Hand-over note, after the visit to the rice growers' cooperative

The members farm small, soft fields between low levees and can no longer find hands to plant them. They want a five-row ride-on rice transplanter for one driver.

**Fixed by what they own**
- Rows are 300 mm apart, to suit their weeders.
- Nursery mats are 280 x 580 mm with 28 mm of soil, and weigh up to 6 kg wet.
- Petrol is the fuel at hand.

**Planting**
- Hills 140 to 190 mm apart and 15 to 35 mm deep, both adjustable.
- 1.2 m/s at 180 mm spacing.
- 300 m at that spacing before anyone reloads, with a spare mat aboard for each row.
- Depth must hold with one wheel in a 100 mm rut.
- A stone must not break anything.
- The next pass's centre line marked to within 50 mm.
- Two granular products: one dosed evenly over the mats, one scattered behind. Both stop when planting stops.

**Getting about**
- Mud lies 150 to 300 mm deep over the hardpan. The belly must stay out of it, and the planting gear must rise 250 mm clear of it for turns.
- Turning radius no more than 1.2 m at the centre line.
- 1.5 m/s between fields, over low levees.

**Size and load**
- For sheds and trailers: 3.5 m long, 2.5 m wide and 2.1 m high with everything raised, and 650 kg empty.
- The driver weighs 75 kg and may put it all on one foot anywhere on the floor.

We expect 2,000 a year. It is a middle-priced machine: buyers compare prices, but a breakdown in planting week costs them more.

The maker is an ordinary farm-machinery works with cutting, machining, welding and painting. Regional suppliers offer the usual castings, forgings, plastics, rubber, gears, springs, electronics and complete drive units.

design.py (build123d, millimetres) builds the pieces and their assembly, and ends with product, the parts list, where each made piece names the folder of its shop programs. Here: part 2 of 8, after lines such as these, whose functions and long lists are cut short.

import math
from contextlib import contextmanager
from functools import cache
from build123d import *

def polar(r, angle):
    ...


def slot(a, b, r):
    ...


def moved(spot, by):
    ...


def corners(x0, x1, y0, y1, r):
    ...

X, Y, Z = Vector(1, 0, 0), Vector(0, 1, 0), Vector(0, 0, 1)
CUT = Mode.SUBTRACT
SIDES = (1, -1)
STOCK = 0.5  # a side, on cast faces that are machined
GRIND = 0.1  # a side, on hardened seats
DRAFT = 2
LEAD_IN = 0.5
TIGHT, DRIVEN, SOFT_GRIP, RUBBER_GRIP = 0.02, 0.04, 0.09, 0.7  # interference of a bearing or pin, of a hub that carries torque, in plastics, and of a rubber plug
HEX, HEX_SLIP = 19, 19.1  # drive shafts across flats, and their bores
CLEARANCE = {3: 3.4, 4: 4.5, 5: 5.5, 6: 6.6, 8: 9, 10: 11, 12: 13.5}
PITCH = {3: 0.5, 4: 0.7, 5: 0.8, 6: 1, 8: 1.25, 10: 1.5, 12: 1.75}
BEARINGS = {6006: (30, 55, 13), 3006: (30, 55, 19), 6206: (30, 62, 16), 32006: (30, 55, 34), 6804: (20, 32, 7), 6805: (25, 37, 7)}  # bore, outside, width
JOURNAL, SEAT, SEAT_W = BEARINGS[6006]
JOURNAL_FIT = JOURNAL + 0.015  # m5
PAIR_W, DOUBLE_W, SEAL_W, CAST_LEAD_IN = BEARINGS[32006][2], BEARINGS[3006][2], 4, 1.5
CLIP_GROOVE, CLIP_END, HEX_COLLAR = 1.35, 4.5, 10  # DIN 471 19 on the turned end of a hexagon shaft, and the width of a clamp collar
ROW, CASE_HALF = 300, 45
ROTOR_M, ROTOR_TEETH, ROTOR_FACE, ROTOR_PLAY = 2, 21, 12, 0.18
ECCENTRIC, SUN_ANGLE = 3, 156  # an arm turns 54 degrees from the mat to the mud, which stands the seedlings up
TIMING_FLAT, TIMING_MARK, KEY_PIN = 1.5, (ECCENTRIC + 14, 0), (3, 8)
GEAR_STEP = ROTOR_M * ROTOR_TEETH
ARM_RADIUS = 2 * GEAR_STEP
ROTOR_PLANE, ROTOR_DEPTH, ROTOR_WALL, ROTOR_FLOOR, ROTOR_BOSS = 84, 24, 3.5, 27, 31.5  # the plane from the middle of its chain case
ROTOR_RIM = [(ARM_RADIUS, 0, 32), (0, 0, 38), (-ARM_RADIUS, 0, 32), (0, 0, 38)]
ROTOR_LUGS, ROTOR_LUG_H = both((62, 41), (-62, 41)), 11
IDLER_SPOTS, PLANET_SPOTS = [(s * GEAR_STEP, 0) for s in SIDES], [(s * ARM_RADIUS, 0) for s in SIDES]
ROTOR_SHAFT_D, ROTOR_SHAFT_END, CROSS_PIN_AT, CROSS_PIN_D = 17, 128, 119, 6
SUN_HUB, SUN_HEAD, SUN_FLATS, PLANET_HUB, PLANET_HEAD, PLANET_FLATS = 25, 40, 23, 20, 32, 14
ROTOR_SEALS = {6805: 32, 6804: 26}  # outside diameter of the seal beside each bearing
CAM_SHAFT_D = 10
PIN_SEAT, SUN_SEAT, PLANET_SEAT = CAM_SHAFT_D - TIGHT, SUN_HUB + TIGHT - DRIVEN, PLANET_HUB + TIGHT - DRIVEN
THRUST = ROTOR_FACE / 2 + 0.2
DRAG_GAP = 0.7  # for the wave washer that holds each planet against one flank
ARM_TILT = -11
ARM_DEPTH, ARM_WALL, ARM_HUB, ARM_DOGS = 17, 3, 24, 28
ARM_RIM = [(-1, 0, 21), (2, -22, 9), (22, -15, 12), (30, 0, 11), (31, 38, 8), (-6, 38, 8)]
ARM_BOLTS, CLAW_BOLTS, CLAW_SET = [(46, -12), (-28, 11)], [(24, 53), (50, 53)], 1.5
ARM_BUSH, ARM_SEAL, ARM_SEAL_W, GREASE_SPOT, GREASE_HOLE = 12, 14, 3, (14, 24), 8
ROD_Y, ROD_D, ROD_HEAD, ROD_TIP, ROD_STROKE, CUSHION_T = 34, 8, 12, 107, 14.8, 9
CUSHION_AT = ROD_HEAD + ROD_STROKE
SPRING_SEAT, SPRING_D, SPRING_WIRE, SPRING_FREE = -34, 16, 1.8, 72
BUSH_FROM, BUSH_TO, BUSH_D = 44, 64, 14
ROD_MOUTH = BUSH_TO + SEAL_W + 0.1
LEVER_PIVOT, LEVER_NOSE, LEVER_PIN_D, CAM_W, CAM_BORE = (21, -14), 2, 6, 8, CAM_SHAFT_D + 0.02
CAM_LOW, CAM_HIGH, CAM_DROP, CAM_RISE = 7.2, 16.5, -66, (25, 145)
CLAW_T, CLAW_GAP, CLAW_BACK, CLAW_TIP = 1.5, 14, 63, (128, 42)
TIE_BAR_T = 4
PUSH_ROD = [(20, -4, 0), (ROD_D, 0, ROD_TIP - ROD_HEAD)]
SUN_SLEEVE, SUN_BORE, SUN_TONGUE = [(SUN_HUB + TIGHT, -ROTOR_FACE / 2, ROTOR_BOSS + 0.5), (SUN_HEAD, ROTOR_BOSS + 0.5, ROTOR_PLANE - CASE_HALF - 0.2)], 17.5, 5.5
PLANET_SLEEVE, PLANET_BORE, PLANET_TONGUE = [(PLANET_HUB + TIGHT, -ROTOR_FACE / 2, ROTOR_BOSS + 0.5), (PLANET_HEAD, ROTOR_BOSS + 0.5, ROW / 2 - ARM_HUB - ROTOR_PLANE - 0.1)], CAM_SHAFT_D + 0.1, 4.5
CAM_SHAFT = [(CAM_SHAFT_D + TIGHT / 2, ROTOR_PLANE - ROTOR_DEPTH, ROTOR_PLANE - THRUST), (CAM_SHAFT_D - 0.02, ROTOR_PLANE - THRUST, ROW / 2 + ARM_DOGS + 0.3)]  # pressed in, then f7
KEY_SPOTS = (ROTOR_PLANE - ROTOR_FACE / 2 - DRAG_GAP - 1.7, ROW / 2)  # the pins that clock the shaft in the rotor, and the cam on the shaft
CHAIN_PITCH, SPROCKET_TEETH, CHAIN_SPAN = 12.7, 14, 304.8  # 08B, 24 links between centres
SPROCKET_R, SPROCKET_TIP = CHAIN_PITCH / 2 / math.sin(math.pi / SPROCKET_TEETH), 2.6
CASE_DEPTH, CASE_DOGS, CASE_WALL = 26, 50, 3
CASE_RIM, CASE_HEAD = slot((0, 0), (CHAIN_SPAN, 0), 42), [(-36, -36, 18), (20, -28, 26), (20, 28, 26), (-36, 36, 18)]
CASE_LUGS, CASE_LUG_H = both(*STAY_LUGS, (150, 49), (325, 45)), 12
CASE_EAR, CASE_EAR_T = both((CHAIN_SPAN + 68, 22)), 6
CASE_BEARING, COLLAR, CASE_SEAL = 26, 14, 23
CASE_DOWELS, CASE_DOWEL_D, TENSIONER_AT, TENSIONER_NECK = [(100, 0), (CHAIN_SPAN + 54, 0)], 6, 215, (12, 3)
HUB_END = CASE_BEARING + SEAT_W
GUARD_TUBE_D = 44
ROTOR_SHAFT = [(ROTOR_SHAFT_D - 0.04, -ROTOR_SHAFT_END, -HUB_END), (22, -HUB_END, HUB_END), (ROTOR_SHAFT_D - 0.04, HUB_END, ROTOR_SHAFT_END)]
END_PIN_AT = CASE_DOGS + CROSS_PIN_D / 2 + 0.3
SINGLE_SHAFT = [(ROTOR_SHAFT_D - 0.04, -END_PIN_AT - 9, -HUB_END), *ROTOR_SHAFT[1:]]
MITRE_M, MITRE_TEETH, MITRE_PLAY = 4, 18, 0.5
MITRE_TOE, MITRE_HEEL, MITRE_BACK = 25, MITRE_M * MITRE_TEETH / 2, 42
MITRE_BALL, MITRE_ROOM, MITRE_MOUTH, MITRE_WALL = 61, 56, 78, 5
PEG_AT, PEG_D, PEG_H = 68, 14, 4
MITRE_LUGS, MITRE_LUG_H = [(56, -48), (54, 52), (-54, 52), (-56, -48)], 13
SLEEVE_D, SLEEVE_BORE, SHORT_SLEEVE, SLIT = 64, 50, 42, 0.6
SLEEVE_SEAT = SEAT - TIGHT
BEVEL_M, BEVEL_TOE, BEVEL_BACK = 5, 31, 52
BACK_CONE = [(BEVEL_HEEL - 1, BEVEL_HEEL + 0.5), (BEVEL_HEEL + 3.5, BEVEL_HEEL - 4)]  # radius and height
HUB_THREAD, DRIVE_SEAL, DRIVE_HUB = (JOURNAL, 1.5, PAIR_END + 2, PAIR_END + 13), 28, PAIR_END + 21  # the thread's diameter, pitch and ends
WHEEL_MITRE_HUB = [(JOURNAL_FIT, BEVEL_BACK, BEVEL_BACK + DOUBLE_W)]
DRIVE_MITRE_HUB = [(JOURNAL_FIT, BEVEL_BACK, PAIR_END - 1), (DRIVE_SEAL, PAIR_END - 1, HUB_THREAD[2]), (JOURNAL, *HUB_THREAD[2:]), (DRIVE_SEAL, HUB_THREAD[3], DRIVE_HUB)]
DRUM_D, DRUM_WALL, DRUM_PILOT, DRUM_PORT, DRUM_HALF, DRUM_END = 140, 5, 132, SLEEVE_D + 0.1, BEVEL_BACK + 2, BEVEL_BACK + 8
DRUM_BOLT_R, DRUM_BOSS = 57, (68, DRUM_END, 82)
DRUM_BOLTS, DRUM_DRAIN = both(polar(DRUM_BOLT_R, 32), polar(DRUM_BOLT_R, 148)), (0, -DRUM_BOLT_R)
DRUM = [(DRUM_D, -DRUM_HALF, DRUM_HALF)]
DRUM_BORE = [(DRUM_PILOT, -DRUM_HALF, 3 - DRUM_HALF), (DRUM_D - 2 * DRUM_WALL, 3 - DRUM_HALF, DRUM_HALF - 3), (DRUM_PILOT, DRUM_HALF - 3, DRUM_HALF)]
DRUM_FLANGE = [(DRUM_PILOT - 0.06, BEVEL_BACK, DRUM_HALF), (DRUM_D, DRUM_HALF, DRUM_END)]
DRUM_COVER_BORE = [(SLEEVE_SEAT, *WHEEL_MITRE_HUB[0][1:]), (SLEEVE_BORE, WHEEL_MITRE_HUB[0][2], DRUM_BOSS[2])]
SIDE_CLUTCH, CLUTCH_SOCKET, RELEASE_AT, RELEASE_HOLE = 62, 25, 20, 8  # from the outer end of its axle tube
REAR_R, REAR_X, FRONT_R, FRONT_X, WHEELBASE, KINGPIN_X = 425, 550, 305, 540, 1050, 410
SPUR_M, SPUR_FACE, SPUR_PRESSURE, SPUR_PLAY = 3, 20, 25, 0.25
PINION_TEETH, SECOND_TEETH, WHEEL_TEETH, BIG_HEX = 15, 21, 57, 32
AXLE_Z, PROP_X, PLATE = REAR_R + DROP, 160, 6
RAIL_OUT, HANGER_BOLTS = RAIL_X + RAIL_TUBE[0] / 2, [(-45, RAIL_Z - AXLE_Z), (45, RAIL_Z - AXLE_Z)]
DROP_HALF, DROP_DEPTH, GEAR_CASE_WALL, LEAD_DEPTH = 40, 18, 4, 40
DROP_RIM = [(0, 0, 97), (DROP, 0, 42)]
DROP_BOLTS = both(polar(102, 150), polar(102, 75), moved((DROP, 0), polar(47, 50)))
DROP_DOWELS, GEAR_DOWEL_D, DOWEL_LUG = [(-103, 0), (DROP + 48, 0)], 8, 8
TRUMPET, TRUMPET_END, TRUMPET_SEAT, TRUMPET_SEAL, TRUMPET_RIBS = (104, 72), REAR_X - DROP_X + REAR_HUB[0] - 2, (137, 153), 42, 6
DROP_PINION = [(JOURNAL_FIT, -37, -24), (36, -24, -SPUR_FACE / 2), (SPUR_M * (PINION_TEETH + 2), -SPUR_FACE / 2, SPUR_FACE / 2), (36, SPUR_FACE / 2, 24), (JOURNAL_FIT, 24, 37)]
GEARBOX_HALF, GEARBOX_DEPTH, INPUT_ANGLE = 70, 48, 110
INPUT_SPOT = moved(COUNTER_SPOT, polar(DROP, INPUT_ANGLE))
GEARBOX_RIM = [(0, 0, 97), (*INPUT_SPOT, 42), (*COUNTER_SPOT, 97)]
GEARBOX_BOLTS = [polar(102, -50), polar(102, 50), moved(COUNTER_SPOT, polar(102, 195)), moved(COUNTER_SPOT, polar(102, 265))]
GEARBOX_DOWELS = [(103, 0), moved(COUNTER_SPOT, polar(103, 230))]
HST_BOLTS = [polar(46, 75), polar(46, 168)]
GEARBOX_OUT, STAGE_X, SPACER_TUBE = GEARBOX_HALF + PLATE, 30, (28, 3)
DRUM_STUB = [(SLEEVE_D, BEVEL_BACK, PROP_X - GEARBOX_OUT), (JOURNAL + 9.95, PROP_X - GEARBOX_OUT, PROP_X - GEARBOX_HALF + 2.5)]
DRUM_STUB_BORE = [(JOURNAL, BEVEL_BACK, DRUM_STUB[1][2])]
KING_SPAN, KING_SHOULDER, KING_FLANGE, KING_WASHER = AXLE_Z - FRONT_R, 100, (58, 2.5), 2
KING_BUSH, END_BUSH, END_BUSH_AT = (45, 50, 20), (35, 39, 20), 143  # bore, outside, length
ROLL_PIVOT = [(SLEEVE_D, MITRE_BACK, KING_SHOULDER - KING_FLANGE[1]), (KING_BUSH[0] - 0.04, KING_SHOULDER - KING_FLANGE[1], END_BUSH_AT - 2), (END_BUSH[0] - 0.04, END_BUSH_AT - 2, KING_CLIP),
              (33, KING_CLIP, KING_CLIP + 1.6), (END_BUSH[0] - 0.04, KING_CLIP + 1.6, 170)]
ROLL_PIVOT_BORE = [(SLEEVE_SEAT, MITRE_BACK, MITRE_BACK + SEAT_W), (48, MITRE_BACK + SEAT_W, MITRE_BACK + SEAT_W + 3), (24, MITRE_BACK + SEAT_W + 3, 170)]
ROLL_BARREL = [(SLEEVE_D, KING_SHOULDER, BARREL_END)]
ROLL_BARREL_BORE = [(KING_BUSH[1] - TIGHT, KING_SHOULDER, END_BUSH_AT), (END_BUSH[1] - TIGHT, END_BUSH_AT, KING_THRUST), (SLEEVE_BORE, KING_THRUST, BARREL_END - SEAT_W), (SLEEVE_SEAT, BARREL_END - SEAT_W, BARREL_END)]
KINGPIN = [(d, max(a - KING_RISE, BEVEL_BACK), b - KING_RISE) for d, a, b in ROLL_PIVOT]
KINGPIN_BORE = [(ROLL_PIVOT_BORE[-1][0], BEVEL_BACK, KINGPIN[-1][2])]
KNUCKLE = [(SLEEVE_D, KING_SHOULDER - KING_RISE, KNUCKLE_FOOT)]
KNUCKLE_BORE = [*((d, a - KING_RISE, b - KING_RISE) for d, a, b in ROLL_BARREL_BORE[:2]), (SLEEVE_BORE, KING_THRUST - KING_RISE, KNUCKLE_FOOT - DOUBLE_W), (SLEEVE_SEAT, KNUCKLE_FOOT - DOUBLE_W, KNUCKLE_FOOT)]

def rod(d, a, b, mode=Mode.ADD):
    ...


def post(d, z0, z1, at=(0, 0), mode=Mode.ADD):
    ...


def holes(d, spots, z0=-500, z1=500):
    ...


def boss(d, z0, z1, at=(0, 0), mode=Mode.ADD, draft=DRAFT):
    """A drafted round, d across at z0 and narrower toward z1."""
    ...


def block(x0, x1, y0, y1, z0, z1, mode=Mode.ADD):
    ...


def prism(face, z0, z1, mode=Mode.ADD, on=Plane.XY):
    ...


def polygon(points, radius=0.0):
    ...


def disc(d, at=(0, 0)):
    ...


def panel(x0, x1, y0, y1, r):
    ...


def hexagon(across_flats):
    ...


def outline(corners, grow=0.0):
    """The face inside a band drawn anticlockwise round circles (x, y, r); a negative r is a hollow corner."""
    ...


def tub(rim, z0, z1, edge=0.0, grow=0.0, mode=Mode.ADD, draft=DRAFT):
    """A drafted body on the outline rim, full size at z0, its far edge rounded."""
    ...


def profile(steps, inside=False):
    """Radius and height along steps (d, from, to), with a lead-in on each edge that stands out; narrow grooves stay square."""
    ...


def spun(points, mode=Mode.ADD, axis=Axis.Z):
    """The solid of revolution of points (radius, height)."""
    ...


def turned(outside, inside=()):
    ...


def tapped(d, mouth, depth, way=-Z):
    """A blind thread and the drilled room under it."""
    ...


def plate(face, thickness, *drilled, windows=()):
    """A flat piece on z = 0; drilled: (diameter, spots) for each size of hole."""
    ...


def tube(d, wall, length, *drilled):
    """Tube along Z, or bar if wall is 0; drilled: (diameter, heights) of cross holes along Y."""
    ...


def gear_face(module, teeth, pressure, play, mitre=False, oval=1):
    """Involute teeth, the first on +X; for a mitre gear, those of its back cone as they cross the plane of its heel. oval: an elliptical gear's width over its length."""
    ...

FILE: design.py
def lugs(rim, spots, d, high, grow=0.0):
    """Screw lugs round a case's rim, each tied to the nearest wall."""
    edge = outline(rim, grow - 2).outer_wire()
    for at in spots:
        root = edge.closest_points(Vertex(*at, 0))[0]
        tub(slot(at, (root.X, root.Y), d / 2), -STOCK, high)


def seat(d, z0, z1, at, raw):
    """A bore from z0 up to z1: cored with stock in the casting, then machined."""
    if raw:
        boss(d - 2 * STOCK, z0, z1 - STOCK, at, CUT, 1.5)
    else:
        post(d, z0, z1, at, CUT)


def lead_in(d, z, at):
    """The cast chamfer at the mouth of a seat, which rises from z."""
    boss(d + 2 * CAST_LEAD_IN + 1, z - 1, z + CAST_LEAD_IN + 1.5, at, CUT, 35)


def cored(spots, d, z0, z1, draft=DRAFT):
    """Tapered leads in a casting, which are drilled through later."""
    for at in spots:
        boss(d, z0, z1 - 1.5, at, CUT, draft)


def joint_face():
    """Takes the stock off a half case at z = 0."""
    block(-999, 999, -999, 999, -5, 0, CUT)


def twin_holes(d, spots):
    """Clear on +Y and tapped on -Y, so that two equal halves screw together."""
    holes(CLEARANCE[d], [at for at in spots if at[1] > 0])
    holes(d, [at for at in spots if at[1] < 0])


# ---------------------------------------------------------------- the list of pieces

PIECES, SHAPES = {}, {}


def listed(make, entry):
    make = cache(make)
    make.piece = make.__name__[5:].replace("_", " ").capitalize()
    PIECES[make.piece], SHAPES[make.piece] = entry, make
    return make


def made(material, finish, **more):
    return lambda make: listed(make, {"folder": make.__name__[5:], "material": material, "finish": finish, **more})


def bought(name, finish, **more):
    return lambda make: listed(make, {"bought": name, "finish": finish, **more})


def female(d, spots, way, depth):
    """Tapped holes of a piece, for its entry in the list."""
    return [{"male": False, "d": d, "pitch": PITCH[d], "from": list(at), "to": list(Vector(at) + way * depth)} for at in spots]


def standard(piece, name, make, *sizes, **more):
    PIECES.setdefault(piece, {"bought": name, **more})
    SHAPES.setdefault(piece, cache(lambda: make(*sizes)))
    return piece


STEEL, CASTING, SINTERED, GEAR_STEEL = "mild steel S235", "aluminium A380", "sintered steel", "case-hardening steel 16MnCr5"
SHAFT_STEEL, TUBE_STEEL, EXTRUSION = "alloy steel 42CrMo4", "structural steel S355", "aluminium 6063-T6"
BLACK, WHITE, TURQUOISE, ALLOY = "#26282a paint", "#eeeeea paint", "#19aecb plastic", "#b9b6b0 paint"
IVORY, DARK, RUBBER = "#f2f1ea plastic", "#202224 plastic", "black rubber"

# ---------------------------------------------------------------- standard parts

# Bolts are grade 10.9. Nuts have a nylon ring, and bolts in tapped holes get thread locker.
HEX_HEAD = {5: (8, 3.5), 6: (10, 4), 8: (13, 5.3), 10: (16, 6.4), 12: (18, 7.5)}  # across flats, height
BEARING_NAMES = {6006: "deep-groove ball bearing 6006-2RS, 30 x 55 x 13", 6206: "deep-groove ball bearing 6206-2RS, 30 x 62 x 16",
                 3006: "double-row angular contact ball bearing 3006-2RS, 30 x 55 x 19", 32006: "taper roller bearing 32006, matched pair back to back, 30 x 55 x 34"}
LOCK_NUTS = {5: (4.7, 6.2), 6: (5.2, 7), 8: (6.8, 9.2), 10: (8.4, 11.4), 12: (10.8, 14.4)}  # height of the thread, and over the ring
CIRCLIPS = {8: (7.6, 0.8, 1.5, 3.2), 10: (9.6, 1, 1.8, 3.3), 12: (11.5, 1, 1.8, 3.3), 19: (18, 1.2, 2.4, 3.9), 20: (19, 1.2, 2.6, 4), 35: (33, 1.5, 3.9, 5.6)}  # DIN 471: groove, thickness, width, lugs


def make_bolt(d, length):
    with BuildPart() as piece:
        prism(hexagon(HEX_HEAD[d][0]), 0, HEX_HEAD[d][1])
        spun([(0, 0), (d / 2, 0), (d / 2, 0.6 - length), (d / 2 - 0.6, -length), (0, -length)])
    return piece.part


def make_nut(d):
    flats, (thread, high) = HEX_HEAD[d][0], LOCK_NUTS[d]
    with BuildPart() as piece:
        prism(hexagon(flats), 0, thread)
        spun([(0, thread), (0.47 * flats, thread), (0.4 * flats, high), (0, high)])
        holes(d, [(0, 0)])
    return piece.part


def make_pan_screw(d, length, point):
    head, high = {3: (5.6, 2.4), 4: (8, 3.1), 4.2: (8, 3.5)}[d]
    with BuildPart() as piece:
        spun([(0, high), (0.3 * head, high), (head / 2, high / 2), (head / 2, 0), (d / 2, 0), (d / 2, point - length), (max(d / 2 - point, 0.4), -length), (0, -length)])
        for a, b in ((0.25 * head, 0.4), (0.4, 0.25 * head)):
            block(-a, a, -b, b, high / 2, high, CUT)
    return piece.part


def make_set_screw(d, length):
    with BuildPart() as piece:
        turned([(d, -length, 0)])
        prism(hexagon(d / 2), -d / 2, 0, CUT)
    return piece.part


def make_dowel(d, length):
    with BuildPart() as piece:
        turned([(d, 0, length)])
    return piece.part


def make_bearing_ring(code, inner):
    bore, outside, width = BEARINGS[code]
    race = bore + 0.32 * (outside - bore)
    wall, play = (bore, 0) if inner else (outside, 0.1)
    land, track, edge = race / 2 + play, (race + outside) / 4 + play, 0.3 * width - play
    if code not in BEARING_NAMES:
        return tube(2 * max(wall / 2, land), abs(wall / 2 - land), width)
    with BuildPart() as piece:  # the balls are drawn as a ridge on the inner ring
        spun([(wall / 2, 0), (land, 0), (land, edge), (track, edge), (track, width - edge), (land, width - edge), (land, width), (wall / 2, width)])
    return piece.part


def make_seal(bore, outside, width):
    with BuildPart() as piece:
        post(outside + SOFT_GRIP, 0, width)
        if bore:
            post(bore, 0, width, mode=CUT)
    return piece.part


def seal(bore, outside, width=SEAL_W):
    """A shaft seal, or with no bore an end cap; its lip is drawn as it lies on the shaft."""
    name = f"Shaft seal {bore}x{outside}" if bore else f"End cap {outside}"
    return standard(name, f"{name.lower()} x {width}, NBR on a steel ring", make_seal, bore, outside, width, finish=RUBBER, material="rubber")


def make_bung(head, hole, deep, bore, grip=SOFT_GRIP):
    with BuildPart() as piece:
        post(head, 0, 2)
        post(hole + grip, -deep, 0)
        post(bore or hole - 4, -deep, 2 if bore else 0, mode=CUT)
    return piece.part


def grommet(hole, bore):
    """Its barbs are left out"""
    return standard(f"Grommet {hole}", f"push-in cable grommet for a hole of {hole}, bore {bore}, EPDM", make_bung, hole + 5, hole, 6, bore, RUBBER_GRIP, finish=RUBBER, material="rubber")


def tube_plug(d, wall):
    """Its ribs are left out"""
    return standard(f"Tube plug {d}", f"ribbed plug for tube {d} x {wall}", make_bung, d, d - 2 * wall, 10, 0, finish=DARK, material="HDPE")


def grease_plug():
    """Its barb is left out"""
    return standard("Grease plug", f"sealing plug for a hole of {GREASE_HOLE}, NBR", make_bung, GREASE_HOLE + 3, GREASE_HOLE, ARM_WALL, 0, RUBBER_GRIP, finish=RUBBER, material="rubber")


def make_bush(bore, outside, length, flange):
    with BuildPart() as piece:
        post(outside, 0, length)
        if flange:
            post(flange[0], -flange[1], 0)
        holes(bore + 0.03, [(0, 0)])
    return piece.part


def bush(bore, outside, length, flange=None):
    name = f"wrapped bush, PTFE on bronze, {bore} x {outside} x {length}" + (f", flange {flange[0]} x {flange[1]}" if flange else "")
    return standard(f"Bush {bore}x{outside}", name, make_bush, bore, outside, length, flange, finish="bronze", material="phosphor bronze")


@bought(f"clamp collar, hexagon {HEX} bore, 36 x {HEX_COLLAR}", "blackened steel", material="steel C45")
def make_shaft_collar():
    return plate(disc(36), HEX_COLLAR, windows=[hexagon(HEX)])


def bolt(d, length):
    return standard(f"Bolt M{d}x{length}", f"ISO4017 M{d}x{length}", make_bolt, d, length)


def nut(d):
    return standard(f"Nut M{d}", f"ISO7040 M{d}", make_nut, d)


def screw(d, length):
    return standard(f"Screw M{d}x{length}", f"ISO7045 M{d}x{length}", make_pan_screw, d, length, 0.5)


def tapping(length):
    return standard(f"Tapping screw 4.2x{length}", f"TAPPING 4.2x{length}", make_pan_screw, 4.2, length, 3.4)


def set_screw(d, length):
    return standard(f"Set screw M{d}x{length}", f"ISO4026 M{d}x{length}", make_set_screw, d, length)


def dowel(d, length):
    return standard(f"Dowel {d}x{length}", f"ISO2338 {d}x{length}", make_dowel, d, length)


def cross_pin(length, d=CROSS_PIN_D):
    return standard(f"Spring pin {d}x{length}", f"coiled spring pin ISO 8748 {d} x {length}", tube, d + DRIVEN, round(0.23 * d, 1), length, finish="blackened steel", material="spring steel")


def make_circlip(groove, thickness, width, lug):
    with BuildPart() as piece:
        post(groove + 2 * width, 0, thickness)
        for side in SIDES:
            post(lug + 0.6, 0, thickness, polar(groove / 2 + lug / 2 - 0.3, side * (6 + math.degrees(lug / (groove + lug)))))
        holes(groove, [(0, 0)])
        prism(polygon([(0, 0), polar(2 * groove, -6), polar(2 * groove, 6)]), 0, thickness, CUT)
    return piece.part


def circlip(shaft):
    return standard(f"Circlip {shaft}", f"circlip DIN 471 {shaft} x {CIRCLIPS[shaft][1]}", make_circlip, *CIRCLIPS[shaft], finish="blackened steel", material="spring steel", flexible=True)


def make_clevis_pin(d, grip):
    groove, thickness, *_ = CIRCLIPS[d]
    with BuildPart() as piece:
        turned([(d, -grip - thickness - 3.1, -grip - thickness - 0.1), (groove, -grip - thickness - 0.1, -grip), (d, -grip, 0), (1.5 * d, 0, 3)])
    return piece.part


def clevis_pin(d, grip):
    return standard(f"Clevis pin {d}x{grip:.0f}", f"clevis pin with ring groove {d} x {grip:.0f}", make_clevis_pin, d, grip, finish="zinc steel", material="steel C45")


# ---------------------------------------------------------------- rotor


def rotor_gear(bore, flat=0):
    """Elliptical, bored at one focus. The hole under its first tooth is the timing mark: with the rotor along the sun's mark, all five point the same way."""
    with BuildPart() as piece:
        prism(Pos(ECCENTRIC, 0) * gear_face(ROTOR_M, ROTOR_TEETH, 20, ROTOR_PLAY, oval=math.sqrt(1 - (2 * ECCENTRIC / GEAR_STEP) ** 2)), -ROTOR_FACE / 2, ROTOR_FACE / 2)
        prism(flatted(bore, flat) if flat else disc(bore), -ROTOR_FACE, ROTOR_FACE, CUT)
        holes(2, [TIMING_MARK])
    return piece.part


def flatted(d, flat):
    """A circle with a flat toward -X."""
    return (disc(d) & polygon([(flat - d / 2, -d), (d, -d), (d, d), (flat - d / 2, d)])).face()


def gear_hub(outside, bore, flats, tongue, lead=0):
    """A sleeve whose head ends in a tongue."""
    (neck, start, _), (d, _, end) = outside
    with BuildPart() as piece:
        turned(outside, [(bore, start, end)])
        for side in SIDES:
            block(-d, d, *sorted((side * flats / 2, side * d)), end - tongue, end, CUT)
        prism(Rot(0, 0, lead) * panel(-d, TIMING_FLAT - neck / 2, -d, d, 1), start, -start, CUT)
    return piece.part


@made(SINTERED, "blackened steel")
def make_sun_gear(stock=0):
    return rotor_gear(SUN_SEAT - 2 * stock, TIMING_FLAT)


@made(SINTERED, "blackened steel")
def make_idler_gear(stock=0):
    return rotor_gear(CAM_SHAFT_D + 0.06 - 2 * stock)


@made(SINTERED, "blackened steel")
def make_planet_gear(stock=0):
    return rotor_gear(PLANET_SEAT - 2 * stock, TIMING_FLAT)


@made("steel C45", "steel")
def make_sun_hub():
    return gear_hub(SUN_SLEEVE, SUN_BORE, SUN_FLATS, SUN_TONGUE, 180 - SUN_ANGLE)


@made("steel C45", "steel")
def make_left_sun_hub():
    return gear_hub(SUN_SLEEVE, SUN_BORE, SUN_FLATS, SUN_TONGUE, SUN_ANGLE - 180)


@made("steel C45", "steel")
def make_planet_shaft():
    return gear_hub(PLANET_SLEEVE, PLANET_BORE, PLANET_FLATS, PLANET_TONGUE)


@bought("DIN137 M10", "blackened steel")
def make_drag_washer():
    """A wave washer, pressed flat; its drag keeps the gears' backlash from the claw."""
    return tube(20, 4.75, 0.5)


def rotor_half(bearing_spots, code, pin_spots, pin_seat, raw):
    """The shell that both halves share, with a boss for each bearing and each pin."""
    outside = BEARINGS[code][1]
    tub(ROTOR_RIM, -STOCK, ROTOR_DEPTH, 7)
    tub(ROTOR_RIM, -STOCK, 4, grow=2.5)
    lugs(ROTOR_RIM, ROTOR_LUGS, 14, ROTOR_LUG_H)
    tub(ROTOR_RIM, -STOCK, ROTOR_DEPTH - ROTOR_WALL, 3.5, -ROTOR_WALL, CUT)
    for at in bearing_spots:
        boss(outside + 9, ROTOR_DEPTH - 1, ROTOR_BOSS, at)
        boss(outside + 9, ROTOR_DEPTH - 1, 18, at)
        seat(outside, 17, ROTOR_FLOOR, at, raw)
        if not raw:
            holes(ROTOR_SEALS[code], [at])
    for at in pin_spots:
        d, face = (21.5, ROTOR_FACE / 2 + DRAG_GAP) if at in PLANET_SPOTS else (19, THRUST)
        boss(d, ROTOR_DEPTH - 1, face, at)
        seat(pin_seat, 0, ROTOR_DEPTH - (2 if raw else -1), at, raw)
        if at in PLANET_SPOTS:
            tub(slot(at, moved(at, (math.copysign(13, -at[0]), 0)), KEY_PIN[0] / 2 + 0.06), face - 0.5, face + KEY_PIN[0] + 0.2, mode=CUT, draft=1)
    if raw:
        cored(ROTOR_LUGS, 4.6, -STOCK, ROTOR_LUG_H)


@made(CASTING, ALLOY, threads=female(6, [(*at, 0) for at in ROTOR_LUGS], Z, ROTOR_LUG_H))
def make_rotor_back(raw=False):
    with BuildPart() as piece:
        rotor_half([(0, 0)], 6805, IDLER_SPOTS + PLANET_SPOTS, PIN_SEAT, raw)
        if not raw:
            joint_face()
            holes(6, ROTOR_LUGS)
    return piece.part


@made(CASTING, ALLOY)
def make_rotor_front(raw=False):
    end = ROTOR_SHAFT_END - ROTOR_PLANE
    with BuildPart() as piece:
        rotor_half(PLANET_SPOTS, 6804, IDLER_SPOTS, CAM_SHAFT_D, raw)
        boss(29, ROTOR_DEPTH - 1, end)
        boss(28, ROTOR_DEPTH - 1, THRUST)
        seat(ROTOR_SHAFT_D, 0, end - (2 if raw else -1), (0, 0), raw)
        if not raw:
            joint_face()
            holes(CLEARANCE[6], ROTOR_LUGS)
            rod(CROSS_PIN_D, (0, -20, CROSS_PIN_AT - ROTOR_PLANE), (0, 20, CROSS_PIN_AT - ROTOR_PLANE), CUT)
    return piece.part


@made(SHAFT_STEEL, "steel", threads=female(6, [(0, 0, CAM_SHAFT[-1][2])], -Z, 11))
def make_cam_shaft():
    with BuildPart() as piece:
        turned(CAM_SHAFT)
        tapped(6, (0, 0, CAM_SHAFT[-1][2]), 11)
        for z in KEY_SPOTS:
            rod(KEY_PIN[0], (0, 0, z), (-CAM_SHAFT_D, 0, z), CUT)
            add(Solid.make_cone(KEY_PIN[0] / 2, 0, 0.3 * KEY_PIN[0], Plane((0, 0, z), z_dir=X)), mode=CUT)
    return piece.part


@made("steel DC01", "zinc steel")
def make_tie_bar():
    return plate(outline([(ARM_RADIUS, 0, 11), (0, 307, -300), (-ARM_RADIUS, 0, 11), (0, -307, -300)]), TIE_BAR_T, (CLEARANCE[6], PLANET_SPOTS))

# ---------------------------------------------------------------- planting arm


def arm_half(raw):
    barrel = Axis((0, ROD_Y, 0), X)
    with BuildPart() as piece:
        tub(ARM_RIM, -STOCK, ARM_DEPTH, 5)
        spun([(0, SPRING_SEAT - 4), (2, SPRING_SEAT - 4), (10, SPRING_SEAT - 3.3), (14.5, SPRING_SEAT + 2), (14.5, 38), (10.5, 46), (10.5, ROD_MOUTH + 2), (2, ROD_MOUTH + 3.5), (0, ROD_MOUTH + 3.5)], axis=barrel)
        block(-99, 99, -99, 99, -20, -STOCK, CUT)
        tub(corners(15, 59, 40, 60, 5), -STOCK, CLAW_GAP / 2)
        lugs(ARM_RIM, ARM_BOLTS, 12, CLAW_GAP / 2 + CLAW_T)
        boss(PLANET_HEAD + 1, ARM_DEPTH - 4, ARM_DOGS)
        tub(ARM_RIM, -STOCK, ARM_DEPTH - ARM_WALL, 2, -ARM_WALL, CUT)
        spun([(9.2, ARM_DEPTH - ARM_WALL), (13.6, ARM_DEPTH - ARM_WALL), (13.2, ARM_HUB - 2.5), (9.6, ARM_HUB - 2.5)], CUT)  # cores out the hub
        boss(12.5, ARM_DEPTH - 1, CAM_W / 2 + 0.2, LEVER_PIVOT)
        boss(18, ARM_DEPTH - 1, CAM_W / 2 + 0.3)  # the cam floats between these bosses
        tub(slot((CUSHION_AT - 1.4, ROD_Y - 11), (CUSHION_AT - 1.4, ROD_Y + 2), 1.4), ARM_DEPTH - 1, 10.6)  # holds the cushion's wing
        room = [(0, SPRING_SEAT - 0.6), (2, SPRING_SEAT - 0.6), (9, SPRING_SEAT), (11, SPRING_SEAT + 4), (11, CUSHION_AT + CUSHION_T), (5, CUSHION_AT + CUSHION_T + 1), (5, BUSH_FROM - 0.1), (BUSH_D / 2, BUSH_FROM)]
        spun(room + [(BUSH_D / 2, ROD_MOUTH), (5, ROD_MOUTH + 0.1), (5, ROD_MOUTH + 5), (0, ROD_MOUTH + 5)], CUT, barrel)
        seat(ARM_BUSH, 0, ARM_HUB - (0 if raw else -5), (0, 0), raw)
        if raw:
            cored([LEVER_PIVOT], 5.2, 0, ARM_DEPTH)
            cored(ARM_BOLTS + CLAW_BOLTS, 4.6, -STOCK, CLAW_GAP / 2)
        else:
            joint_face()
            prism(outline(slot(polar(-30, -ARM_TILT), polar(30, -ARM_TILT), PLANET_FLATS / 2 + 0.04)), ARM_HUB, ARM_DOGS, CUT)
            holes(ARM_SEAL, [(0, 0)], ARM_HUB - ARM_SEAL_W)
            holes(GREASE_HOLE, [GREASE_SPOT], ARM_DEPTH - ARM_WALL)
            holes(CLEARANCE[5], ARM_BOLTS + CLAW_BOLTS)
            holes(LEVER_PIN_D - TIGHT, [LEVER_PIVOT])
    return piece.part


@made(CASTING, ALLOY)
def make_arm_right(raw=False):
    return arm_half(raw)


@made(CASTING, ALLOY)
def make_arm_left(raw=False):
    with BuildPart() as piece:
        add(arm_half(raw))
        mirror(about=Plane.XZ, mode=Mode.REPLACE)
    return piece.part


@made(SINTERED, "blackened steel")
def make_cam(stock=0):
    start, end = CAM_RISE
    with BuildPart() as piece:
        with BuildSketch():
            with BuildLine():
                ThreePointArc(*(polar(CAM_LOW, a) for a in (CAM_DROP - 8, CAM_DROP, start)))
                Spline(*(polar(CAM_LOW + (CAM_HIGH - CAM_LOW) * k / 4, start + (end - start) * k / 4) for k in range(5)))
                ThreePointArc(*(polar(CAM_HIGH, a) for a in (end, 220, CAM_DROP)))
                Line(polar(CAM_HIGH, CAM_DROP), polar(CAM_LOW, CAM_DROP - 8))
            make_face()
            Circle(CAM_BORE / 2 - stock, mode=CUT)
            add(panel(-KEY_PIN[1] - 0.5, 0, -KEY_PIN[0] / 2 - 0.04, KEY_PIN[0] / 2 + 0.04, 0.4), mode=CUT)
        extrude(amount=CAM_W / 2, both=True)
    return piece.part


@made(SINTERED, "blackened steel")
def make_push_lever(stock=0):
    """Drawn cocked, about the arm's shaft: its nose lies under the cam and its head before the rod's collar."""
    edge = [(0, -CAM_HIGH - LEVER_NOSE - 0.02, LEVER_NOSE), (2.5, -23, 3), (*LEVER_PIVOT, 7), (24, 6, 3), (ROD_HEAD + 3.02, 26, 3), (4, -2, -14.8)]
    with BuildPart() as piece:
        prism(outline(edge), -CAM_W / 2, CAM_W / 2)
        holes(LEVER_PIN_D + 0.06 - 2 * stock, [LEVER_PIVOT])
    return piece.part


def lever_swing():
    """From the top of the cam to its floor."""
    pivot, nose = Vector(LEVER_PIVOT), Vector(0, -CAM_HIGH - LEVER_NOSE - 0.02)
    reach, floor = (pivot - nose).length, CAM_LOW + LEVER_NOSE + 0.02
    return pivot.get_angle(pivot - nose) - math.degrees(math.acos((pivot.length ** 2 + reach ** 2 - floor ** 2) / (2 * pivot.length * reach)))


@made("rubber NBR", RUBBER)
def make_cushion():
    """90 Shore A. It stops the rod's head within 2 mm, before the lever reaches the cam's floor; the lever swings in its slot."""
    with BuildPart() as piece:
        prism(outline([(11.8, -10, 2), (11.8, 0, 2), (0, 0, 10.9), (-11.8, 0, 2), (-11.8, -10, 2)]), 0, CUSHION_T)
        prism(outline([(0, 0, ROD_D / 2 + 0.4), (0, -14, CAM_W / 2 + 1.5)]), 0, CUSHION_T, CUT)
    return piece.part


@made("stainless steel 304", "stainless steel", threads=female(4, [(0, 0, PUSH_ROD[-1][2])], -Z, 10))
def make_push_rod(raw=False):
    with BuildPart() as piece:
        turned(PUSH_ROD)
        if not raw:
            tapped(4, (0, 0, PUSH_ROD[-1][2]), 10)
    return piece.part


@made("sintered bronze", "bronze")
def make_rod_bush():
    return tube(BUSH_D, (BUSH_D - ROD_D - 0.08) / 2, BUSH_TO - BUSH_FROM - 0.1)


@made("stainless steel 304", "stainless steel")
def make_push_fork():
    half = CLAW_GAP / 2 - 0.3
    return plate(polygon([(-half, -13), (-2.5, -13), (0, -8), (2.5, -13), (half, -13), (half, 13), (-half, 13)], 1.2), CLAW_T, (4.2, [(0, 0)]))


@made("spring steel", "blackened steel")
def make_push_spring():
    return tube(SPRING_D, SPRING_WIRE, ROD_HEAD + PUSH_ROD[0][1] - SPRING_SEAT)


@made("spring steel", "blackened steel")
def make_fired_spring():
    """The push spring, as long as it is with its rod out."""
    return tube(SPRING_D, SPRING_WIRE, CUSHION_AT + PUSH_ROD[0][1] - SPRING_SEAT)


@made("stainless steel 420", "stainless steel")
def make_claw():
    """Its slots bring the ten tips into line, and make up for wear."""
    half, tip_x, tip_y = CLAW_GAP / 2, *CLAW_TIP
    with BuildPart() as piece:
        prism(outline(corners(0, CLAW_BACK + CLAW_T, -half - CLAW_T, half + CLAW_T, 3 + CLAW_T)), 0, tip_x + 1, on=Plane.YZ)
        prism(outline(corners(-9, CLAW_BACK, -half, half, 3)), 0, tip_x + 1, CUT, Plane.YZ)
        blade = [(14, 47.5), (62, 47.5), (100, 43.5), (tip_x, tip_y - 1), (tip_x, tip_y + 0.8), (100, 53), (66, 58), (62, 58), (62, 70), (14, 70)]
        prism(polygon(blade), -20, 20, Mode.INTERSECT)
        for x, y in CLAW_BOLTS:
            prism(outline(slot((x - CLAW_SET, y), (x + CLAW_SET, y), CLEARANCE[5] / 2)), -20, 20, CUT)
    return piece.part


# ---------------------------------------------------------------- chain case


@made(CASTING, ALLOY, threads=female(6, [(*at, 0) for at in CASE_LUGS if at[1] < 0], Z, CASE_LUG_H))
def make_chain_case(raw=False):
    """One half; the dogs on its head hold the sun gear."""
    ends = [(0, 0), (CHAIN_SPAN, 0)]
    with BuildPart() as piece:
        tub(CASE_RIM, -STOCK, CASE_DEPTH, 9)
        tub(CASE_HEAD, -STOCK, CASE_HALF, 8)
        tub(corners(CHAIN_SPAN, CHAIN_SPAN + 82, -36, 36, 12), -STOCK, CASE_EAR_T)
        lugs(CASE_HEAD, CASE_LUGS[:4], 14, CASE_LUG_H)
        lugs(CASE_RIM, CASE_LUGS[4:], 14, CASE_LUG_H)
        tub(CASE_RIM, -STOCK, CASE_DEPTH - CASE_WALL, 5, -CASE_WALL, CUT)
        tub(CASE_HEAD, -STOCK, CASE_HALF - CASE_WALL, 4, -CASE_WALL, CUT)
        boss(13, CASE_DEPTH - 1, -STOCK, CASE_DOWELS[0])
        boss(SEAT + 9, CASE_HALF - 1, CASE_BEARING)
        boss(SEAT + 10, CASE_DEPTH - 1, CASE_HALF, ends[1])
        for at, mouth_at in zip(ends, (CASE_BEARING, CASE_DEPTH - CASE_WALL)):
            lead_in(SEAT, mouth_at, at)
            boss(GUARD_TUBE_D - 4.2, CASE_HALF - 1, CASE_DOGS, at)
            seat(SEAT, 10, HUB_END, at, raw)
            boss(44, HUB_END - 1, HUB_END + 2, at, CUT)
            boss(21, CASE_DOGS, CASE_HALF - 1, at, CUT)
        if raw:
            cored(CASE_LUGS, 4.6, -STOCK, CASE_LUG_H)
            cored(CASE_DOWELS[:1], 5.2, -STOCK, CASE_DEPTH / 2 + 0.5, 1)
            boss(5.2, CASE_DEPTH, CASE_DEPTH / 2 + 1, CASE_DOWELS[0], CUT, 1)
        else:
            joint_face()
            holes(CASE_SEAL, ends)
            holes(CASE_DOWEL_D - TIGHT, CASE_DOWELS)
            block(TENSIONER_AT - TENSIONER_NECK[0] / 2, TENSIONER_AT + TENSIONER_NECK[0] / 2, -50, 50, 0, TENSIONER_NECK[1], CUT)
            block(-25, 25, -SUN_FLATS / 2 - 0.04, SUN_FLATS / 2 + 0.04, CASE_HALF, CASE_DOGS, CUT)
            twin_holes(6, CASE_LUGS)
            holes(CLEARANCE[8], CASE_EAR)
    return piece.part


@made(SINTERED, "blackened steel")
def make_journal(stock=0):
    """Carries a hexagon shaft in a 6006 bearing, which stands on z = 0."""
    with BuildPart() as piece:
        post(JOURNAL + 6, -COLLAR, 0)
        post(JOURNAL_FIT + 2 * stock, 0, SEAT_W)
        prism(hexagon(HEX_SLIP), -COLLAR, SEAT_W, CUT)
    return piece.part


def sprocket():
    """For 08B chain, ISO 606."""
    with BuildPart() as piece:
        with BuildSketch():
            Circle(SPROCKET_R + SPROCKET_TIP)
            with PolarLocations(SPROCKET_R, SPROCKET_TEETH):
                add(outline([(0, 0, 4.35), (8, 0, 7)]), mode=CUT)
        extrude(amount=3.6, both=True)
        post(2 * SPROCKET_R - 15, -7, 0)
        post(JOURNAL + 4, COLLAR - CASE_BEARING, CASE_BEARING - COLLAR)
        prism(hexagon(HEX_SLIP), -HUB_END, HUB_END, CUT)
    return piece.part


@made(SINTERED, "blackened steel")
def make_sprocket():
    return sprocket()


@bought("safety clutch, 40 N m, re-engaging in one position, with sprocket 08B z14, hexagon 19 bore", "steel", material="steel C45")
def make_safety_clutch():
    """Slips when a claw of its case strikes a stone; its balls and disc springs are not drawn."""
    with BuildPart() as piece:
        add(sprocket())
        post(2 * SPROCKET_R - 15, -11, 11)
        prism(hexagon(HEX_SLIP), -HUB_END, HUB_END, CUT)
    return piece.part


@bought("chain tensioner for 08B, sprung blade with nylon shoe, 120 long", IVORY, material="PA6")
def make_tensioner():
    """Drawn pressed flat by a new chain; the two halves of the case hold its neck."""
    wall, (wide, deep) = CASE_RIM[0][2], TENSIONER_NECK
    with BuildPart() as piece:
        prism(panel(-60, 60, SPROCKET_R + 5.95, wall - CASE_WALL - 0.25, 1.5), -5.4, 5.4)
        block(0.05 - wide / 2, wide / 2 - 0.05, wall - CASE_WALL - 1, wall + 1, 0.05 - deep, deep - 0.05)
        prism(panel(-10, 10, wall + 0.05, wall + 3, 1), -5, 5)
    return piece.part


@bought("protective cap 40 x 22, push-on", DARK, material="PVC")
def make_shaft_cap():
    with BuildPart() as piece:
        turned([(GUARD_TUBE_D, 0, 22)])
        boss(GUARD_TUBE_D - 4.35, 0, 20, mode=CUT)
    return piece.part


@bought("roller chain 08B-1, 62 links", "blackened steel", material="steel C45")
def make_chain():
    with BuildPart() as piece:
        prism(outline(slot((0, 0), (CHAIN_SPAN, 0), SPROCKET_R + 4.25)) - outline(slot((0, 0), (CHAIN_SPAN, 0), SPROCKET_R + SPROCKET_TIP + 0.05)), -4, 4)
        block(0, CHAIN_SPAN, -50, 50, -4, 4, CUT)
        for z in (-5.4, 3.9):
            prism(outline(slot((0, 0), (CHAIN_SPAN, 0), SPROCKET_R + 5.9)), z, z + 1.5)
        prism(outline(slot((0, 0), (CHAIN_SPAN, 0), SPROCKET_R - 5.9)), -6, 6, CUT)
        add([Solid.make_cylinder(4.25, 8, Plane((CHAIN_PITCH * k, side * SPROCKET_R, -4))) for k in range(2, 23) for side in SIDES])
    return piece.part


def hexagon_shaft(steps, pins=()):
    """Turned from hexagon bar, with holes for cross pins."""
    with BuildPart() as piece:
        turned(steps)
        prism(hexagon(HEX), steps[0][1], steps[-1][2], Mode.INTERSECT)
        for z in pins:
            rod(CROSS_PIN_D, (0, -20, z), (0, 20, z), CUT)
    return piece.part


def hexagon_bar(length, pins=()):
    with BuildPart() as piece:
        prism(hexagon(HEX), 0, length)
        for z in pins:
            rod(CROSS_PIN_D, (0, -20, z), (0, 20, z), CUT)
    return piece.part


def clipped(length, far_end=True):
    """The steps of a hexagon shaft from 0 to length, with a turned end and a circlip's groove before it and, if so, beyond it."""
    groove = CIRCLIPS[HEX][0]
    ends = [(HEX - 0.1, -CLIP_END, -CLIP_GROOVE), (groove, -CLIP_GROOVE, 0)]
    return ends + [(22, 0, length)] + [(d, length - b, length - a) for d, a, b in ends[::-1]] * far_end


@made(SHAFT_STEEL, "steel")
def make_rotor_shaft():
    return hexagon_shaft(ROTOR_SHAFT, (-CROSS_PIN_AT, CROSS_PIN_AT))


@made(SHAFT_STEEL, "steel")
def make_single_shaft():
    return hexagon_shaft(SINGLE_SHAFT, (-END_PIN_AT, CROSS_PIN_AT))


# ---------------------------------------------------------------- mitre drives


def mitre_heel(module=MITRE_M, stock=0.0):
    """The teeth stand a quarter pitch off the hexagon, so that any two gears mesh."""
    return Pos(0, 0, module * MITRE_TEETH / 2) * Rot(0, 0, 90 / MITRE_TEETH) * gear_face(module, MITRE_TEETH, 20, MITRE_PLAY - 2 * stock, mitre=True)


def mitre(module, toe, hub, raw):
    heel, high, (d, back, shoulder), end = mitre_heel(module, 2 * GRIND * raw).outer_wire(), module * MITRE_TEETH / 2, hub[0], hub[-1][2]
    with BuildPart() as piece:
        add(Solid.make_loft([scale(heel, toe / high, about=(0, 0, 0), mode=Mode.PRIVATE).wire(), heel], ruled=True))
        if raw and module == BEVEL_M:
            boss(2 * BACK_CONE[1][0] + 4, high + 1, toe - 1, mode=Mode.INTERSECT, draft=6)
        boss(round(14.2 * module), high, back - 2, draft=20)
        boss(37, back - 2, back, draft=6)
        if raw:
            boss(36.5, back, end + 1, draft=6 if end < DRIVE_HUB else 3.2)
        else:
            turned([(d, back - 1, shoulder), *hub[1:]])
            prism(hexagon(HEX_SLIP), 0, end, CUT)
            if module == BEVEL_M:
                spun([*BACK_CONE, *((DRUM_D / 2, z) for _, z in BACK_CONE[::-1])], CUT)
    return piece.part


@made(GEAR_STEEL, "steel")
def make_mitre_gear(raw=False):
    return mitre(MITRE_M, MITRE_TOE, [(JOURNAL_FIT, MITRE_BACK, MITRE_BACK + SEAT_W)], raw)


@made(GEAR_STEEL, "steel")
def make_wheel_mitre(raw=False):
    """Carries a front wheel's torque, in a double-row bearing."""
    return mitre(BEVEL_M, BEVEL_TOE, WHEEL_MITRE_HUB, raw)


def hub_thread(male, z0, z1):
    return [{"male": male, "d": HUB_THREAD[0], "pitch": HUB_THREAD[1], "from": [0, 0, z0], "to": [0, 0, z1]}]


@made(GEAR_STEEL, "steel", threads=hub_thread(True, *HUB_THREAD[2:]))
def make_drive_mitre(raw=False):
    """Carries the rear axle's torque; a nut clamps a pair of taper roller bearings on its long hub."""
    return mitre(BEVEL_M, BEVEL_TOE, DRIVE_MITRE_HUB, raw)


@bought("self-locking bearing nut GUK M30 x 1.5", "zinc steel", material="steel C45", threads=hub_thread(False, 0, 10.7))
def make_bearing_nut():
    with BuildPart() as piece:
        turned([(36, 0, 1), (44, 1, 7), (38.5, 7, 10.7)])
        holes(JOURNAL, [(0, 0)])
        with PolarLocations(22, 4):
            Box(4, 5, 20, mode=CUT)
    return piece.part


@made(TUBE_STEEL, BLACK)
def make_gear_drum():
    """A sleeve is welded into one port; its seat is then bored through the other."""
    with BuildPart() as piece:
        post(*DRUM[0])
        spun([(0, -DRUM_HALF), *profile(DRUM_BORE, True), (0, DRUM_HALF)], CUT)
        rod(DRUM_PORT, (0, -DRUM_D, 0), (0, DRUM_D, 0), CUT)
    return piece.part


@made(TUBE_STEEL, BLACK)
def make_drum_flange():
    """Welded on a tube, it pilots in the end of a drum."""
    with BuildPart() as piece:
        turned(DRUM_FLANGE)
        post(DRUM_D, DRUM_HALF + 1, DRUM_END)
        holes(DRUM_PORT, [(0, 0)])
        holes(CLEARANCE[8], DRUM_BOLTS)
    return piece.part


@made(TUBE_STEEL, BLACK, threads=female(8, [(*DRUM_DRAIN, DRUM_END)], -Z, DRUM_END - BEVEL_BACK))
def make_drum_cover(raw=False):
    """Carries a bearing; the drum is filled and drained through its tapped hole."""
    with BuildPart() as piece:
        if raw:
            for d, end in ((DRUM_D + 3, BEVEL_BACK - 1), (DRUM_D + 3, DRUM_END + 1), (DRUM_BOSS[0] + 7, DRUM_BOSS[2] + 1)):
                boss(d, DRUM_HALF + 2, end, draft=5)
        else:
            turned([*DRUM_FLANGE, DRUM_BOSS], DRUM_COVER_BORE)
            holes(CLEARANCE[8], DRUM_BOLTS)
            holes(8, [DRUM_DRAIN])
    return piece.part


@bought("cup plug DIN 443, 64", "zinc steel", material="steel DC01")
def make_cup_plug():
    with BuildPart() as piece:
        turned([(DRUM_PORT + DRIVEN, DRUM_D / 2 - 14, DRUM_D / 2)])
        post(SLEEVE_D - 3, 0, DRUM_D / 2 - 1.5, mode=CUT)
    return piece.part


@made(TUBE_STEEL, BLACK)
def make_drum_stub():
    """Carries the take-off's drum; its spigot passes the flange and pilots in the gearbox's bore."""
    with BuildPart() as piece:
        turned(DRUM_STUB, DRUM_STUB_BORE)
    return piece.part


def mitre_mouths(d):
    reach = MITRE_MOUTH + 5
    return [Solid.make_cylinder(d / 2, 2 * reach, Plane(X * -reach, z_dir=X)), Solid.make_cylinder(d / 2, reach, Plane((0, 0, 0), z_dir=Y))]


@made(CASTING, ALLOY, threads=female(8, [(*at, 0) for at in MITRE_LUGS[2:]], Z, MITRE_LUG_H))
def make_mitre_case(raw=False):
    """One half; the screws draw its three mouths onto the sleeves, whose torque and thrust its pegs take, and sealant fills the slit. X is the through axis and Y the branch."""
    with BuildPart() as piece:
        for mode, ball, bore in ((Mode.ADD, MITRE_BALL, SLEEVE_D + 2 * MITRE_WALL), (CUT, MITRE_ROOM, SLEEVE_D)):
            Sphere(ball, rotation=(0, 0, -60), mode=mode)
            add(mitre_mouths(bore), mode=mode)
            if mode == Mode.ADD:
                tub([(*at, 10) for at in MITRE_LUGS], 0, 5)
                for at in MITRE_LUGS:
                    boss(16.5, 4, MITRE_LUG_H, at)
                tub(corners(-MITRE_MOUTH, MITRE_MOUTH, -MITRE_MOUTH, MITRE_MOUTH, 5), SLIT / 2, MITRE_BALL + 2, mode=Mode.INTERSECT)
        for at in ((PEG_AT, 0), (0, PEG_AT), (-PEG_AT, 0)):
            boss(PEG_D - 0.15, SLEEVE_D / 2 + 1, SLEEVE_D / 2 - PEG_H, at, draft=1.5)
            boss(9, SLEEVE_D / 2 + MITRE_WALL + 0.5, SLEEVE_D / 2 + 1, at, CUT, 8)
        if raw:
            cored(MITRE_LUGS, 6.3, 0, MITRE_LUG_H)
        else:
            holes(CLEARANCE[8], MITRE_LUGS[:2])
            holes(8, MITRE_LUGS[2:])
    return piece.part


def peg_holes(z):
    rod(PEG_D, (0, -SLEEVE_D, z), (0, SLEEVE_D, z), CUT)


def sleeve_steps(length, seat_w=SEAT_W, far_seat=0):
    """Outside and inside of a tube with a seat at each end that has a depth."""
    bore = [(SLEEVE_SEAT, 0, seat_w), (SLEEVE_BORE, seat_w, length - far_seat), (SLEEVE_SEAT, length - far_seat, length)]
    return [(SLEEVE_D, 0, length)], [step_ for step_ in bore if step_[2] > step_[1]]


def sleeve(length, seat_w, far_seat=0):
    with BuildPart() as piece:
        turned(*sleeve_steps(length, seat_w, far_seat))
        if far_seat:
            rod(RELEASE_HOLE, (0, 0, length - RELEASE_AT), (SLEEVE_D, 0, length - RELEASE_AT), CUT)
    return piece.part


@made(TUBE_STEEL, BLACK)
def make_short_sleeve():
    with BuildPart() as piece:
        turned(*sleeve_steps(SHORT_SLEEVE))
        peg_holes(PEG_AT - MITRE_BACK)
    return piece.part


@made(TUBE_STEEL, BLACK)
def make_drive_sleeve():
    return sleeve(DRIVE_HUB - BEVEL_BACK, PAIR_W)


@made(TUBE_STEEL, BLACK)
def make_right_axle_tube():
    return sleeve(RAIL_OUT - PROP_X - BEVEL_BACK, 0, SIDE_CLUTCH)


@made(TUBE_STEEL, BLACK)
def make_left_axle_tube():
    return sleeve(RAIL_OUT + PROP_X - BEVEL_BACK, PAIR_W, SIDE_CLUTCH)


@made(TUBE_STEEL, BLACK)
def make_front_axle_tube():
    return sleeve(KINGPIN_X - BEVEL_BACK - GEARBOX_OUT, DOUBLE_W)


@made(TUBE_STEEL, BLACK)
def make_kingpin():
    with BuildPart() as piece:
        turned(KINGPIN, KINGPIN_BORE)
    return piece.part


@made(TUBE_STEEL, BLACK)
def make_knuckle():
    with BuildPart() as piece:
        turned(KNUCKLE, KNUCKLE_BORE)
    return piece.part


@made(TUBE_STEEL, BLACK)
def make_roll_pivot():
    with BuildPart() as piece:
        turned(ROLL_PIVOT, ROLL_PIVOT_BORE)
        peg_holes(PEG_AT)
    return piece.part


@made(TUBE_STEEL, BLACK)
def make_roll_barrel():
    with BuildPart() as piece:
        turned(ROLL_BARREL, ROLL_BARREL_BORE)
    return piece.part


@bought("thrust washer, PTFE on bronze, 35 x 48 x 2", "bronze", material="phosphor bronze")
def make_thrust_washer():
    return tube(48, (48 - END_BUSH[0] - 0.2) / 2, KING_WASHER)


@bought("square-section sealing ring 56.6 x 64 x 3, NBR", RUBBER, material="rubber")
def make_dust_seal():
    """Stretched over the flange of the kingpin's bush; drawn as thin as it is squeezed."""
    return tube(SLEEVE_D, (SLEEVE_D - KING_FLANGE[0]) / 2 + RUBBER_GRIP, KING_FLANGE[1])


# ---------------------------------------------------------------- gearbox and drop cases


def spur(teeth, bore):
    with BuildPart() as piece:
        prism(gear_face(SPUR_M, teeth, SPUR_PRESSURE, SPUR_PLAY), -SPUR_FACE / 2, SPUR_FACE / 2)
        prism(hexagon(bore), -SPUR_FACE, SPUR_FACE, CUT)
    return piece.part


@made(GEAR_STEEL, "steel")
def make_pinion():
    return spur(PINION_TEETH, HEX_SLIP)

@made(GEAR_STEEL, "steel")
def make_drop_pinion():
    tip, face = DROP_PINION[2][0] / 2, SPUR_FACE / 2
    with BuildPart() as piece:
        turned([DROP_PINION[0], (*DROP_PINION[1][:2], DROP_PINION[3][2]), DROP_PINION[4]])
        add(spur(PINION_TEETH, HEX_SLIP))
        for side in SIDES:
            spun([(tip - 2 * LEAD_IN, side * (face + LEAD_IN)), (tip + LEAD_IN, side * (face + LEAD_IN)), (tip + LEAD_IN, side * (face - 2 * LEAD_IN))], CUT)
        prism(hexagon(HEX_SLIP), -DROP_HALF, DROP_HALF, CUT)
    return piece.part


@made(GEAR_STEEL, "steel")
def make_second_pinion():
    return spur(SECOND_TEETH, HEX_SLIP)


@made(GEAR_STEEL, "steel")
def make_counter_gear():
    return spur(WHEEL_TEETH, HEX_SLIP)


@made(GEAR_STEEL, "steel")
def make_final_gear():
    return spur(WHEEL_TEETH, BIG_HEX - TIGHT)


@made(STEEL, "steel")
def make_gear_spacer():
    return tube(*SPACER_TUBE, SPUR_FACE)


def trumpet(raw):
    """The ribbed housing that carries the wheel's outer bearing next to its hub."""
    (foot, head), (mouth_at, floor), bearing_d = TRUMPET, TRUMPET_SEAT, BEARINGS[6206][1]
    rib = Solid.make_loft([polygon([(a, -t, z), (b, -t, z), (b, t, z), (a, t, z)]).outer_wire() for z, a, b, t in ((DROP_DEPTH - 1, 40, 88, 3), (125, 33, 38, 1.2))], ruled=True)
    spun([(0, DROP_DEPTH - 1), (foot / 2, DROP_DEPTH - 1), (head / 2, TRUMPET_END - 2), (head / 2 - 2, TRUMPET_END), (0, TRUMPET_END)])
    add([Rot(0, 0, 360 * (k + 0.5) / TRUMPET_RIBS) * rib for k in range(TRUMPET_RIBS)])
    spun([(0, 10), (foot / 2 - 3.5, 10), (bearing_d / 2 + 2, mouth_at - 3), (bearing_d / 2 - 1, mouth_at + 1), (0, mouth_at + 1)], CUT)
    seat(bearing_d, mouth_at - 3, floor + STOCK * raw, (0, 0), raw)
    if not raw:
        holes(TRUMPET_SEAL, [(0, 0)])


def gear_case(rim, bolts, dowels, depth, half, raw, housing=False):
    """A half shell with a bearing boss for each circle of its rim, or a housing for the first; a column for each through bolt, and a lug for each dowel."""
    shafts = [circle[:2] for circle in rim[housing:]]
    with BuildPart() as piece:
        tub(rim, -STOCK, depth, 7)
        for at in bolts:
            boss(18, -STOCK, half, at, draft=1)
        lugs(rim, dowels, 15, DOWEL_LUG)
        tub(rim, -STOCK, depth - GEAR_CASE_WALL, 3, -GEAR_CASE_WALL, CUT)
        if housing:
            trumpet(raw)
        for at in shafts:
            boss(SEAT + 9, depth - 1, half, at)
            lead_in(SEAT, depth - GEAR_CASE_WALL, at)
            seat(SEAT, depth - 6, half - 3, at, raw)
        if raw:
            cored(bolts, 8.6, -STOCK, min(half, LEAD_DEPTH), 0.8)
            cored(dowels, 6.5, -STOCK, DOWEL_LUG)
            for at in bolts * (half > LEAD_DEPTH):
                boss(8.6, half, LEAD_DEPTH, at, CUT, 0.8)
        else:
            joint_face()
            holes(JOURNAL + 10, shafts)
            holes(CLEARANCE[8], bolts)
            holes(GEAR_DOWEL_D - TIGHT, dowels)
    return piece.part


@made(CASTING, ALLOY)
def make_drop_case(raw=False):
    return gear_case(DROP_RIM, DROP_BOLTS, DROP_DOWELS, DROP_DEPTH, DROP_HALF, raw)


@made(CASTING, ALLOY)
def make_drop_cover(raw=False):
    return gear_case(DROP_RIM, DROP_BOLTS, DROP_DOWELS, DROP_DEPTH, DROP_HALF, raw, housing=True)


@made(CASTING, ALLOY)
def make_gearbox_right(raw=False):
    return gear_case(GEARBOX_RIM, GEARBOX_BOLTS + [moved(INPUT_SPOT, at) for at in HST_BOLTS], GEARBOX_DOWELS, GEARBOX_DEPTH, GEARBOX_HALF, raw)


@made(CASTING, ALLOY)
def make_gearbox_left(raw=False):
    with BuildPart() as piece:
        add(make_gearbox_right(raw))
        mirror(about=Plane.XZ, mode=Mode.REPLACE)
    return piece.part
